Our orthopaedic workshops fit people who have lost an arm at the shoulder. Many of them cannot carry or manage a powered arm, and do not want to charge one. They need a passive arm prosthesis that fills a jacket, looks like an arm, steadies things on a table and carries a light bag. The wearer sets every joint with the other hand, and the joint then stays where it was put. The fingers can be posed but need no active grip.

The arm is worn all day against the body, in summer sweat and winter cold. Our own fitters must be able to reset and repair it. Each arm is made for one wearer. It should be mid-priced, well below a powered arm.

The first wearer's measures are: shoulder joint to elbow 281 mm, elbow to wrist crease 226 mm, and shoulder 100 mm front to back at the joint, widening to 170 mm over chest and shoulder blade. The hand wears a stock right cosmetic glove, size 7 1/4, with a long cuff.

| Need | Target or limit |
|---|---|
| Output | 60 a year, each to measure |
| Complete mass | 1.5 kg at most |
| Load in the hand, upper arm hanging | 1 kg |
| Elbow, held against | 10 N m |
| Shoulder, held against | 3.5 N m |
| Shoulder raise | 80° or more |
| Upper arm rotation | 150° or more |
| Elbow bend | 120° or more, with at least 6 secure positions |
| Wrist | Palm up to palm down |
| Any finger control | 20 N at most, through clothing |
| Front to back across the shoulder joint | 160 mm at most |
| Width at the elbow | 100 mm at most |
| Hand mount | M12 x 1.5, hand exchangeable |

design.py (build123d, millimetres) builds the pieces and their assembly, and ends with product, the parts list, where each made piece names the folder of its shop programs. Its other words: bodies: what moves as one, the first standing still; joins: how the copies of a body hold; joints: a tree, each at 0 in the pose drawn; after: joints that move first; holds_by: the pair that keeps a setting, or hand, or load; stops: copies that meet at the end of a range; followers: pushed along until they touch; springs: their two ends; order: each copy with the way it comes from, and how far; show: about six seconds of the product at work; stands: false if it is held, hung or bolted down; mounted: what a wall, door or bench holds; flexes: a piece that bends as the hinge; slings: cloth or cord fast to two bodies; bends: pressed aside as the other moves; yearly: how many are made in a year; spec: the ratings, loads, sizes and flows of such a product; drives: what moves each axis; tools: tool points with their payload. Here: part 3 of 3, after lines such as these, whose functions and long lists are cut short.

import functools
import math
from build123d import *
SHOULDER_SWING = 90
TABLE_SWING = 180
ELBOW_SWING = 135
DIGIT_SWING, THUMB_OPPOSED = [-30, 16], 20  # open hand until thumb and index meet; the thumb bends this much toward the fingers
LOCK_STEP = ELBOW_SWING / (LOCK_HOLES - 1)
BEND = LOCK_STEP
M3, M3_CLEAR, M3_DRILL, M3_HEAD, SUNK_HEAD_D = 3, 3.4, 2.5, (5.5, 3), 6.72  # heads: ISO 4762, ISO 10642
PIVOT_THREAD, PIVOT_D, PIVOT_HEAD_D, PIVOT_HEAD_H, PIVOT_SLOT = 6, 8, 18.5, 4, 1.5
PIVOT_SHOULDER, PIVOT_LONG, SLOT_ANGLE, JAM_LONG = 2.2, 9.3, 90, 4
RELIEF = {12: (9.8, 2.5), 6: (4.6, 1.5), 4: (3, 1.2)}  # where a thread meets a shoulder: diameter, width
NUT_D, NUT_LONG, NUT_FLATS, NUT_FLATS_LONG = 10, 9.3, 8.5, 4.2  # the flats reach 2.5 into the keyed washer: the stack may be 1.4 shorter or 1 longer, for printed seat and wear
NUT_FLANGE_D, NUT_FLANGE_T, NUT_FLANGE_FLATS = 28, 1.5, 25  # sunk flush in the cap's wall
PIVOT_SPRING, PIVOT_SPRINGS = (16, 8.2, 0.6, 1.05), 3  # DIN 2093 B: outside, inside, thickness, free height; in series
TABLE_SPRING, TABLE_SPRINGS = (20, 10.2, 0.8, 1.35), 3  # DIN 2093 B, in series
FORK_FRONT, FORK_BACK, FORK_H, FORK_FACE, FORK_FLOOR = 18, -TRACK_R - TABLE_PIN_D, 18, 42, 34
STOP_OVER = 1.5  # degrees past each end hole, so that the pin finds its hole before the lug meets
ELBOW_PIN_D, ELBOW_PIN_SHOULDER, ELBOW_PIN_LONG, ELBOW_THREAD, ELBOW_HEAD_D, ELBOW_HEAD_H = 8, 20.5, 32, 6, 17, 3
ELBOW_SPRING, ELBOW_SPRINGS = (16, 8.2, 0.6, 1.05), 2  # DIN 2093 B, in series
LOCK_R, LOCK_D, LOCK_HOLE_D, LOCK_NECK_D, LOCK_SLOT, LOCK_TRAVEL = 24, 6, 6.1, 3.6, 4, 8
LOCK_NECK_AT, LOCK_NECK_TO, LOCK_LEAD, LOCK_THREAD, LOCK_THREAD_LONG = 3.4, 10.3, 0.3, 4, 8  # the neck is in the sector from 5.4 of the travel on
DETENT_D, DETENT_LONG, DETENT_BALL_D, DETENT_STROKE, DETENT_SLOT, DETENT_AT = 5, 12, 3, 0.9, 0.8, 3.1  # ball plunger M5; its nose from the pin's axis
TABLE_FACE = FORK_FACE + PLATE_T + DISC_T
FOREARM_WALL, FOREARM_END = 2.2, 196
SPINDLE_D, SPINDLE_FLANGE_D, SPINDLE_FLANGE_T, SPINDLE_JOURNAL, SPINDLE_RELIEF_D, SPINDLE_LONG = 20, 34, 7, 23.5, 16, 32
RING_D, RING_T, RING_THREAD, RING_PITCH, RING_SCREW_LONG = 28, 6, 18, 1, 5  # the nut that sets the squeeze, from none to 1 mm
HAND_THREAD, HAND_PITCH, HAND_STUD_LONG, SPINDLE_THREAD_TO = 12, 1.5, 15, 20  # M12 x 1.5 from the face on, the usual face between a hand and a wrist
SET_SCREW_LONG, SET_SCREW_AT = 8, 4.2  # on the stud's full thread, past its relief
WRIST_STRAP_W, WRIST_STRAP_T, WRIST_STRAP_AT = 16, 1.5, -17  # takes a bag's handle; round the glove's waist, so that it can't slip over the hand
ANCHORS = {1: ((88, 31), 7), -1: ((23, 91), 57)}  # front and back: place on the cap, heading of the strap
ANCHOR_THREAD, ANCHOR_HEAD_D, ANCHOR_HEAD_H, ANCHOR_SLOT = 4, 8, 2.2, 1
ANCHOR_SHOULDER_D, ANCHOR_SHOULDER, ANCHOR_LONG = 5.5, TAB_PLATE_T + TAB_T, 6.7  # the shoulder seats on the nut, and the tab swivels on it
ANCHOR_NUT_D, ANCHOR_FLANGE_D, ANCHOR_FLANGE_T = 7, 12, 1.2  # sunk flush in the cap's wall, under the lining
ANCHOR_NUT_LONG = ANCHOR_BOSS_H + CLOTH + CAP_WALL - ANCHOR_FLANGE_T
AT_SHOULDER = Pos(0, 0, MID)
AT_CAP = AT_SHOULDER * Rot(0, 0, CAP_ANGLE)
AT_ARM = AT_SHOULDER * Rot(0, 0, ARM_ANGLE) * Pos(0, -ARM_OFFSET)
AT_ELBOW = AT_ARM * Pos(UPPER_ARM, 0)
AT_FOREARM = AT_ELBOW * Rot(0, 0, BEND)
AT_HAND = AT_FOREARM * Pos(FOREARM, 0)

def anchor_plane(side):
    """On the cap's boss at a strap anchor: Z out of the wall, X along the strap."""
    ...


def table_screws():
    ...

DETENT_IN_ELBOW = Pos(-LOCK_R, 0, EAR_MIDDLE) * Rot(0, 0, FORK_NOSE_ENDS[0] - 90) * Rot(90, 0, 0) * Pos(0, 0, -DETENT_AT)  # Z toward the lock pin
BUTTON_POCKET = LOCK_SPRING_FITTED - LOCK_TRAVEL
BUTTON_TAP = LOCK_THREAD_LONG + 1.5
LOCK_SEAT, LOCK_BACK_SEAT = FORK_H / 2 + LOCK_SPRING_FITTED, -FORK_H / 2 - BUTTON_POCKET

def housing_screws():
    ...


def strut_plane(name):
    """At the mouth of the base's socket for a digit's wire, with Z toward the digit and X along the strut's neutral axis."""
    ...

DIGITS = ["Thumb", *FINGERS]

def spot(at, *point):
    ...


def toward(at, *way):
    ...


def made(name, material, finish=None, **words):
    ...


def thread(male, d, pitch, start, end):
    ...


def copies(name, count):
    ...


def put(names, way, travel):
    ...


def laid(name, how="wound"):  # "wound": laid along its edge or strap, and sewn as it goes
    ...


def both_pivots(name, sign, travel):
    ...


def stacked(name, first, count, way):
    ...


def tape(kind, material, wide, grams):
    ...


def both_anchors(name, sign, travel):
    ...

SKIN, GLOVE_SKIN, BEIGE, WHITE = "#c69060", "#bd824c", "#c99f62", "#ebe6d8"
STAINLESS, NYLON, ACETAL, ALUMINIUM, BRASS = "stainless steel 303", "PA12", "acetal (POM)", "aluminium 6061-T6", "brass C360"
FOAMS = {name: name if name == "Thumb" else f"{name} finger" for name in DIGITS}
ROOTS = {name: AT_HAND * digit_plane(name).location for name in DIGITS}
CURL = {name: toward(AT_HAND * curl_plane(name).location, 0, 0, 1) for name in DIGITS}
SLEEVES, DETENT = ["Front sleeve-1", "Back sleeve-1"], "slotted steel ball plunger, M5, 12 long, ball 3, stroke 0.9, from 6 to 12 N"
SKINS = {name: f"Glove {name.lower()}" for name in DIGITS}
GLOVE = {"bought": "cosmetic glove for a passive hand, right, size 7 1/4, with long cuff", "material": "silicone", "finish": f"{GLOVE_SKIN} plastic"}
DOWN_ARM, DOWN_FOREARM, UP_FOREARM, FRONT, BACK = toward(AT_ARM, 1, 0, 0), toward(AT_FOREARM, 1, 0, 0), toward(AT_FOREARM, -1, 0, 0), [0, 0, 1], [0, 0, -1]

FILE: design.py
UP_ARM, INTO_CAP = toward(AT_ARM, -1, 0, 0), toward(AT_CAP, 1, 0, 0)
ELBOW_ENDS = [round(end - BEND, 2) for end in (-STOP_OVER, ELBOW_SWING + STOP_OVER)]


def grasp(angle):
    return {name.lower(): angle for name in DIGITS}


product = {
    "name": "Functional-cosmetic arm prosthesis for shoulder disarticulation",
    "yearly": 60,  # each is made to measure
    "pieces": {
        **made("Cap socket", NYLON, f"{SKIN} plastic"),
        **made("Front cover", "fabric", f"{SKIN} fabric"),
        **made("Back cover", "fabric", f"{SKIN} fabric"),
        **made("Front lining", "felt", f"{BEIGE} felt"),
        **made("Back lining", "felt", f"{BEIGE} felt"),
        "Front binding": tape("leather", "leather", 20, 6.5),
        "Back binding": tape("leather", "leather", 20, 6.2),
        **made("Pivot nut", STAINLESS, threads=[thread(False, PIVOT_THREAD, 1, -NUT_FLANGE_T, NUT_LONG)]),
        **made("Nut pad", "felt", f"{BEIGE} felt"),
        **made("Friction washer", "phenolic laminate", "brown plastic"),
        **made("Pivot bush", BRASS),
        "Ear rivet": {"bought": "RIVET 3x4", "material": "copper"},
        **made("Pivot washer", "stainless steel 304"),
        "Pivot spring": {"bought": "disc spring 16 x 8.2 x 0.6 to DIN 2093 B, drawn as pressed from 1.05 to 0.71 high, 412 N", "material": "spring steel 51CrV4", "grams": 0.7},
        **made("Pivot screw", STAINLESS, "chrome", threads=[thread(True, PIVOT_THREAD, 1, -PIVOT_SHOULDER - RELIEF[PIVOT_THREAD][1], -PIVOT_LONG)]),
        "Jam screw": {"bought": "ISO4026 M6x4", "material": "stainless steel 304"},  # A2: sweat reaches it through the pad
        **made("Anchor nut", STAINLESS, threads=[thread(False, ANCHOR_THREAD, 0.7, -ANCHOR_FLANGE_T, ANCHOR_NUT_LONG)]),
        **made("Tab plate", "stainless steel 304"),
        **made("Anchor screw", STAINLESS, "chrome", threads=[thread(True, ANCHOR_THREAD, 0.7, -ANCHOR_SHOULDER - RELIEF[ANCHOR_THREAD][1], -ANCHOR_LONG)]),
        **made("Front tab", "leather", f"{WHITE} leather"),
        **made("Rear tab", "leather", f"{WHITE} leather"),
        **made("Strap loop", "stainless steel 304"),
        **made("Chest strap", "fabric", f"{WHITE} fabric"),
        **made("Strap pad", "felt", "#d8d0b8 felt"),
        "Loop tape": {"bought": "hook-and-loop tape 25 mm", "material": "fabric", "finish": f"{WHITE} fabric", "grams": 1.4},
        "Hook tape": {"bought": "hook-and-loop tape 25 mm", "material": "fabric", "finish": f"{WHITE} fabric", "grams": 1.4},
        **made("Upper arm shell", NYLON, f"{SKIN} plastic"),
        **made("Hood pad", "foam", f"{SKIN} foam"),
        **made("Front sleeve", "fabric", f"{SKIN} fabric"),
        **made("Back sleeve", "fabric", f"{SKIN} fabric"),
        "Hood binding": tape("elastic", "fabric", 17, 4.5),  # it stretches to twice its length, and the full swing asks a third more from ear to ear
        **made("Turntable", ALUMINIUM),
        "Turntable screw": {"bought": "ISO10642 M3x12", "material": "stainless steel 304"},  # A2: the sleeve's cloth lies on its head
        **made("Turntable bush", BRASS),
        **made("Turntable disc", "phenolic laminate", "brown plastic"),
        **made("Turntable plate", ALUMINIUM),
        **made("Turntable washer", "stainless steel 304"),
        "Turntable spring": {"bought": "disc spring DIN 2093 B, 20 x 10.2 x 0.8, 748 N", "material": "spring steel 51CrV4", "grams": 1.46},
        "Turntable nut": {"bought": "ISO7040 M10"},
        "Turntable pin": {"bought": "hardened dowel pin ISO 8734 5 m6 x 16", "material": "bearing steel 100Cr6", "grams": 2.47},
        **made("Elbow fork", "aluminium 7075-T6"),
        **made("Elbow bush", "phenolic laminate", "brown plastic"),
        "Elbow spring": {"bought": "disc spring 16 x 8.2 x 0.6 to DIN 2093 B, drawn as pressed from 1.05 to 0.77 high, 360 N", "material": "spring steel 51CrV4", "grams": 0.7},
        **made("Elbow pin", STAINLESS, threads=[thread(True, ELBOW_THREAD, 1, -ELBOW_PIN_SHOULDER - RELIEF[ELBOW_THREAD][1], -ELBOW_PIN_LONG)]),
        "Elbow washer": {"bought": "ISO7089 M6"},
        "Elbow nut": {"bought": "ISO7040 M6"},
        **made("Lock pin", "stainless steel 420", threads=[thread(True, LOCK_THREAD, 0.7, seat, seat + math.copysign(LOCK_THREAD_LONG, seat)) for seat in (LOCK_SEAT, LOCK_BACK_SEAT)]),
        **made("Lock spring", "stainless steel 304"),
        **made("Lock button", ACETAL, f"{SKIN} plastic", threads=[thread(False, LOCK_THREAD, 0.7, BUTTON_POCKET, BUTTON_POCKET + BUTTON_TAP)]),
        "Detent body": {"bought": DETENT, "material": "mild steel", "finish": "blackened steel", "grams": 1.4, "threads": [thread(True, DETENT_D, 0.8, -DETENT_LONG, 0)]},
        "Detent ball": {"bought": DETENT, "material": "hardened steel", "grams": 0.11},
        **made("Elbow cap", NYLON, f"{SKIN} plastic"),
        "Elbow cap screw": {"bought": "ISO4762 M3x16"},
        **made("Locking sector", "alloy steel 42CrMo4"),
        **made("Forearm shell", NYLON, f"{SKIN} plastic"),
        "Beam screw": {"bought": "ISO4762 M4x10"},
        **made("Elbow padding", "felt", f"{SKIN} felt"),
        **made("Wrist housing", ACETAL, "white plastic"),
        "Wrist screw": {"bought": "ISO10642 M3x10"},
        **made("Wrist washer", "rubber NBR", "black rubber"),
        **made("Wrist spindle", ALUMINIUM, threads=[thread(False, HAND_THREAD, HAND_PITCH, 0, -SPINDLE_THREAD_TO),
                                                    thread(True, RING_THREAD, RING_PITCH, -SPINDLE_JOURNAL - 2 * RING_PITCH, -SPINDLE_LONG)]),
        **made("Wrist nut", ALUMINIUM, threads=[thread(False, RING_THREAD, RING_PITCH, 0, RING_T)]),
        "Wrist nut screw": {"bought": "brass-tipped socket set screw, M3, 5 long", "material": "steel", "grams": 0.17, "threads": [thread(True, M3, 0.5, -RING_SCREW_LONG, 0)]},
        "Set screw": {"bought": "brass-tipped socket set screw, M3, 8 long", "material": "steel", "grams": 0.3, "threads": [thread(True, M3, 0.5, -SET_SCREW_LONG, 0)]},
        **made("Hand stud", STAINLESS, threads=[thread(True, HAND_THREAD, HAND_PITCH, -RELIEF[HAND_THREAD][1], -HAND_STUD_LONG)]),
        **made("Hand base", NYLON, "white plastic"),
        **made("Palm", "foam", f"{SKIN} foam"),
        **{key: piece for name in DIGITS for key, piece in made(f"{name} wire", "stainless steel 304", flexible=True).items()},
        **{key: piece for name in FOAMS.values() for key, piece in made(name, "foam", f"{SKIN} foam").items()},
        "Glove": {**GLOVE, "grams": 57.5},
        **{skin: {**GLOVE, "grams": 3.5} for skin in SKINS.values()},
        "Wrist strap": {"bought": f"strap of loop tape {WRIST_STRAP_W} x 240, with a hook tab at its end", "material": "fabric", "finish": f"{SKIN} fabric", "grams": 3}},
    "bodies": {  # the harness hangs limp and its tabs swivel; it is counted with the cap
        "cap": ["Cap socket-1", "Hood pad-1"],
        "upper arm": ["Upper arm shell-1", *SLEEVES, "Hood binding-1", *copies("Pivot bush", 2), *copies("Ear rivet", 4), "Turntable-1", *copies("Turntable screw", 3), "Turntable bush-1"],
        "elbow": ["Elbow fork-1", "Turntable pin-1", "Turntable plate-1", "Turntable disc-1", "Turntable washer-1", *copies("Turntable spring", TABLE_SPRINGS), "Turntable nut-1",
                  *copies("Elbow bush", 2), *copies("Elbow spring", ELBOW_SPRINGS), "Elbow pin-1", "Elbow washer-1", "Elbow nut-1", "Lock spring-1", "Detent body-1",
                  "Elbow cap-1", *copies("Elbow cap screw", 4)],
        "lock": ["Lock pin-1", *copies("Lock button", 2)],
        "detent": ["Detent ball-1"],
        "forearm": ["Locking sector-1", "Forearm shell-1", *copies("Beam screw", 2), "Elbow padding-1", "Wrist housing-1", *copies("Wrist screw", 3), "Wrist washer-1"],
        "hand": ["Wrist spindle-1", "Wrist nut-1", "Wrist nut screw-1", "Set screw-1", "Hand stud-1", "Hand base-1", "Palm-1", *[f"{name} wire-1" for name in DIGITS], "Glove-1", "Wrist strap-1"],
        **{name.lower(): [f"{foam}-1", f"{SKINS[name]}-1"] for name, foam in FOAMS.items()}},
    "joins": [
        *[[f"{half} {layer}-1", "Cap socket-1", "glue"] for half in ("Front", "Back") for layer in ("cover", "lining")],
        *[[f"{half} binding-1", f"{half} {layer}-1", "sew"] for half in ("Front", "Back") for layer in ("cover", "lining")],
        ["Front cover-1", "Back cover-1", "sew"],
        *[[nut, "Cap socket-1", "press"] for nut in copies("Anchor nut", 2)],
        *[[f"Anchor screw-{k}", f"Anchor nut-{k}", "glue"] for k in (1, 2)],  # thread adhesive, which a screwdriver undoes
        *[[name, "Locking sector-1", "glue"] for name in copies("Beam screw", 2)], ["Detent body-1", "Elbow fork-1", "glue"],  # likewise
        *[[f"Nut pad-{k}", f"Pivot nut-{k}", "glue"] for k in (1, 2)],
        *[[name, "Cap socket-1", "glue"] for name in copies("Friction washer", 2)],
        *[["Hood pad-1", f"{half} cover-1", "glue"] for half in ("Front", "Back")], ["Hood binding-1", "Hood pad-1", "glue"],  # the binding over 20 mm at the top, and stitched there through to the covers
        ["Tab plate-1", "Front tab-1", "glue"], ["Tab plate-2", "Rear tab-1", "glue"],  # and stitched through their holes
        ["Front tab-1", "Strap loop-1", "tie"], ["Rear tab-1", "Strap loop-2", "tie"],  # folded round the loop and sewn to itself
        *[["Chest strap-1", name, "tie"] for name in copies("Strap loop", 2)],  # folded back: on hook-and-loop tape in front, sewn behind
        *[[name, "Chest strap-1", "sew"] for name in ("Strap pad-1", "Loop tape-1", "Hook tape-1")],
        [*SLEEVES, "sew"], *[[name, sleeve, "sew"] for name in ("Hood binding-1", "Elbow padding-1") for sleeve in SLEEVES],
        *[[sleeve, "Upper arm shell-1", "glue"] for sleeve in SLEEVES],  # at the hood only
        *[[name, "Forearm shell-1", "glue"] for name in (*SLEEVES, "Elbow padding-1")],  # double-sided tape: the sleeve rolls up to bare the elbow
        ["Turntable bush-1", "Turntable-1", "glue"], ["Turntable pin-1", "Elbow fork-1", "press"], ["Turntable disc-1", "Turntable plate-1", "glue"],
        ["Hand stud-1", "Hand base-1", "press"], ["Palm-1", "Hand base-1", "overmould"],
        *[[f"{name} wire-1", "Hand base-1", "glue"] for name in DIGITS],
        *[[f"{foam}-1", f"{name} wire-1", "overmould"] for name, foam in FOAMS.items()],
        *[[f"{SKINS[name]}-1", f"{foam}-1", "press"] for name, foam in FOAMS.items()], ["Glove-1", "Palm-1", "press"],  # stretched on; its cuff slips round on the sleeve when the wrist turns
        ["Wrist strap-1", "Glove-1", "tie"]],  # closed on itself
    "joints": [
        {"name": "shoulder", "type": "hinge", "on": "cap", "moves": "upper arm", "at": spot(AT_SHOULDER, 0, 0, 0), "axis": BACK, "range": [0, SHOULDER_SWING],
         "holds_by": ["Friction washer-1", "Pivot bush-1"]},  # and the same at the back
        {"name": "turntable", "type": "hinge", "on": "upper arm", "moves": "elbow", "at": spot(AT_ELBOW, -TABLE_FACE, 0, 0), "axis": DOWN_ARM, "range": [0, TABLE_SWING],
         "holds_by": ["Turntable disc-1", "Turntable-1"]},
        {"name": "lock", "type": "slide", "on": "elbow", "moves": "lock", "at": spot(AT_ELBOW, -LOCK_R, 0, 0), "axis": BACK, "range": [0, LOCK_TRAVEL],
         "holds_by": ["Detent ball-1", "Lock pin-1"]},  # open; shut, its spring holds it
        {"name": "detent", "type": "slide", "on": "elbow", "moves": "detent", "at": spot(AT_ELBOW * DETENT_IN_ELBOW, 0, 0, 0), "axis": toward(AT_ELBOW * DETENT_IN_ELBOW, 0, 0, -1),
         "range": [0, DETENT_STROKE]},
        {"name": "elbow", "type": "hinge", "on": "elbow", "moves": "forearm", "at": spot(AT_ELBOW, 0, 0, 0), "axis": FRONT, "range": ELBOW_ENDS,
         "after": {"lock": LOCK_TRAVEL}, "holds_by": ["Lock pin-1", "Locking sector-1"]},
        {"name": "wrist", "type": "hinge", "on": "forearm", "moves": "hand", "at": spot(AT_FOREARM, FOREARM_END, 0, 0), "axis": UP_FOREARM,
         "holds_by": ["Wrist washer-1", "Wrist spindle-1"]},
        *[{"name": name.lower(), "type": "hinge", "on": "hand", "moves": name.lower(), "at": spot(at, 0, 0, 0), "axis": CURL[name], "range": DIGIT_SWING, "flexes": f"{name} wire-1"}
          for name, at in ROOTS.items()]],  # a soft wire that stays as it is bent
    "followers": [{"joint": "detent", "between": ["Detent ball-1", "Lock pin-1"], "toward": -1}],
    "stops": [
        *[{"joint": "shoulder", "at": end, "between": ["Upper arm shell-1", "Front cover-1"]} for end in (0, SHOULDER_SWING)],  # the shoe at the top; at 0 the armpit, with the hood's binding between
        *[{"joint": "turntable", "at": end, "between": ["Turntable pin-1", "Turntable-1"]} for end in (0, TABLE_SWING)],
        {"joint": "lock", "at": 0, "between": ["Lock button-2", "Elbow fork-1"]},
        {"joint": "lock", "at": LOCK_TRAVEL, "between": ["Lock button-1", "Elbow fork-1"]},
        *[{"joint": "elbow", "at": end, "between": ["Locking sector-1", "Elbow fork-1"]} for end in ELBOW_ENDS]],
    "springs": [{"copy": "Lock spring-1", "from": ["elbow", spot(AT_ELBOW, -LOCK_R, 0, FORK_H / 2)], "to": ["lock", spot(AT_ELBOW, -LOCK_R, 0, LOCK_SEAT)]}],
    "slings": [*[[sleeve, "upper arm", "forearm"] for sleeve in SLEEVES], ["Hood binding-1", "cap", "upper arm"]],
    "bends": [*[[sleeve, firm] for sleeve in SLEEVES for firm in ("Hood pad-1", "Cap socket-1", "Front cover-1", "Back cover-1")],
              *[["Elbow padding-1", hard] for hard in ("Upper arm shell-1", "Turntable-1", *copies("Turntable screw", 3))],
              ["Glove-1", "Upper arm shell-1"]],
    "order": [
        put("Cap socket-1", FRONT, 100),
        *both_anchors("Anchor nut", -1, 20), put("Front lining-1", INTO_CAP, 200), put("Back lining-1", INTO_CAP, 200),
        put("Front cover-1", FRONT, 100), put("Back cover-1", BACK, 100), laid("Front binding-1"), laid("Back binding-1"), *both_pivots("Friction washer", 1, 20),

        put("Hood pad-1", toward(AT_CAP, -1, 0, 0), 80),
        {"group": "elbow", "steps": [
            put("Elbow fork-1", FRONT, 50), put("Turntable pin-1", UP_ARM, 15), put("Locking sector-1", DOWN_ARM, 80), *both_pivots("Elbow bush", 1, 20),
            *stacked("Elbow spring", 1, ELBOW_SPRINGS, FRONT), put("Elbow pin-1", FRONT, 40), put("Elbow washer-1", BACK, 20), put("Elbow nut-1", BACK, 20),
            put("Lock pin-1", FRONT, 50), put(["Detent body-1", "Detent ball-1"], toward(AT_ELBOW * DETENT_IN_ELBOW, 0, 0, -1), 25),
            put("Elbow cap-1", DOWN_ARM, 150), put(copies("Elbow cap screw", 4)[:2], FRONT, 45), put(copies("Elbow cap screw", 4)[2:], BACK, 45),
            put("Lock button-2", BACK, 40), put("Lock spring-1", FRONT, 40), put("Lock button-1", FRONT, 40),
            put("Turntable plate-1", UP_ARM, 40), put("Turntable disc-1", UP_ARM, 40),
            {"group": "turntable", "steps": [put("Turntable-1", FRONT, 80), put("Turntable bush-1", UP_ARM, 20)]}, put("@turntable", UP_ARM, 40),
            put("Turntable washer-1", UP_ARM, 30), *stacked("Turntable spring", 1, TABLE_SPRINGS, UP_ARM), put("Turntable nut-1", UP_ARM, 30)]},
        {"group": "wrist", "steps": [
            put("Wrist housing-1", FRONT, 60), put("Wrist washer-1", DOWN_FOREARM, 20), put("Wrist spindle-1", DOWN_FOREARM, 40), put("Wrist nut-1", UP_FOREARM, 20),
            put("Wrist nut screw-1", toward(AT_FOREARM, 0, 1, 0), 10)]},
        {"group": "hand", "steps": [
            put("Hand base-1", FRONT, 100), put("Hand stud-1", UP_FOREARM, 30), put("Palm-1", DOWN_FOREARM, 170),  # foamed round the base
            *[step for name, foam in FOAMS.items() for step in (
                {"group": f"{name.lower()} digit", "steps": [put(f"{name} wire-1", FRONT, 30), put(f"{foam}-1", toward(ROOTS[name], 1, 0, 0), 60)]},  # foamed round its wire
                put(f"@{name.lower()} digit", toward(AT_HAND * strut_plane(name).location, 0, 0, 1), 60))]]},
        {"group": "arm", "steps": [
            put("Upper arm shell-1", FRONT, 120), *both_pivots("Pivot bush", -1, 20), put(copies("Ear rivet", 4)[:2], FRONT, 15), put(copies("Ear rivet", 4)[2:], BACK, 15),
            put("@elbow", DOWN_ARM, 60),
            *[put(f"Turntable screw-{k + 1}", toward(AT_ARM * at, 0, 0, 1), 20) for k, at in enumerate(table_screws())],
            put("Forearm shell-1", DOWN_FOREARM, 100), put(copies("Beam screw", 2), FRONT, 45), put("@wrist", DOWN_FOREARM, 50),
            *[put(f"Wrist screw-{k + 1}", toward(AT_FOREARM * at, 0, 0, 1), 20) for k, at in enumerate(housing_screws())],
            put("@hand", DOWN_FOREARM, 40), put("Set screw-1", FRONT, 30), put("Elbow padding-1", toward(AT_FOREARM, 0, 1, 0), 60),
            put("Front sleeve-1", FRONT, 80), put("Back sleeve-1", BACK, 80), laid("Hood binding-1"), put(["Glove-1", *[f"{skin}-1" for skin in SKINS.values()]], DOWN_FOREARM, 330),
            laid("Wrist strap-1")]},
        put("@arm", toward(AT_CAP, -1, 0, 0), 150), *both_pivots("Pivot nut", -1, 20), *both_pivots("Pivot washer", 1, 20),
        *stacked("Pivot spring", 1, PIVOT_SPRINGS, FRONT), *stacked("Pivot spring", 1 + PIVOT_SPRINGS, PIVOT_SPRINGS, BACK),
        *both_pivots("Pivot screw", 1, 25), *both_pivots("Jam screw", -1, 15), *both_pivots("Nut pad", -1, 20),
        *[step for k, (side, name) in enumerate(zip(ANCHORS, ("Front", "Rear")), 1) for step in (
            {"group": f"{name.lower()} tab", "steps": [
                put(f"Strap loop-{k}", FRONT, 20), laid(f"{name} tab-1", "threaded"), put(f"Tab plate-{k}", toward(AT_CAP * anchor_plane(side).location, 0, 0, -1), 10)]},
            put(f"@{name.lower()} tab", toward(AT_CAP * anchor_plane(side).location, 0, 0, 1), 20))],
        *both_anchors("Anchor screw", 1, 15), laid("Chest strap-1", "threaded"), laid("Strap pad-1"), laid("Loop tape-1"), laid("Hook tape-1")],
    "show": [
        {"move": {"lock": LOCK_TRAVEL}, "seconds": 0.3},
        {"move": {"elbow": round(2 * LOCK_STEP, 2)}, "seconds": 0.8},
        {"move": {"lock": 0}, "seconds": 0.3},
        {"move": {"shoulder": 60}, "seconds": 0.9},
        {"move": {"turntable": 45}, "seconds": 0.7},
        {"move": {"wrist": 120}, "seconds": 0.6},
        {"move": grasp(DIGIT_SWING[0]), "seconds": 0.5},
        {"move": grasp(DIGIT_SWING[1]), "seconds": 0.6},
        {"move": {"lock": LOCK_TRAVEL, "turntable": 0, "wrist": 0}, "seconds": 0.8},
        {"move": {"shoulder": 0, "elbow": 0, **grasp(0)}, "seconds": 0.8},
        {"move": {"lock": 0}, "seconds": 0.3}],
    "stands": False,
    "mounted": ["Cap socket-1"],  # worn: the shoulder carries the cap, and the strap keeps it there
    "drives": [],  # passive: the sound hand sets every joint
    "tools": [{"on": "Palm-1", "at": spot(AT_HAND, 100, 15, 10), "payload_kg": 1}],  # carried with the elbow locked and the upper arm hanging; a friction shoulder holds the raised arm's own weight
    "spec": {"grams": 1283, "mates": [["Wrist spindle-1", "M12x1.5"]],
             "loads": [{"joint": "elbow", "newton_metres": 10}, {"joint": "shoulder", "newton_metres": 3.5}, {"on": "Hand base-1", "newtons": 10, "way": DOWN_ARM}]},
}
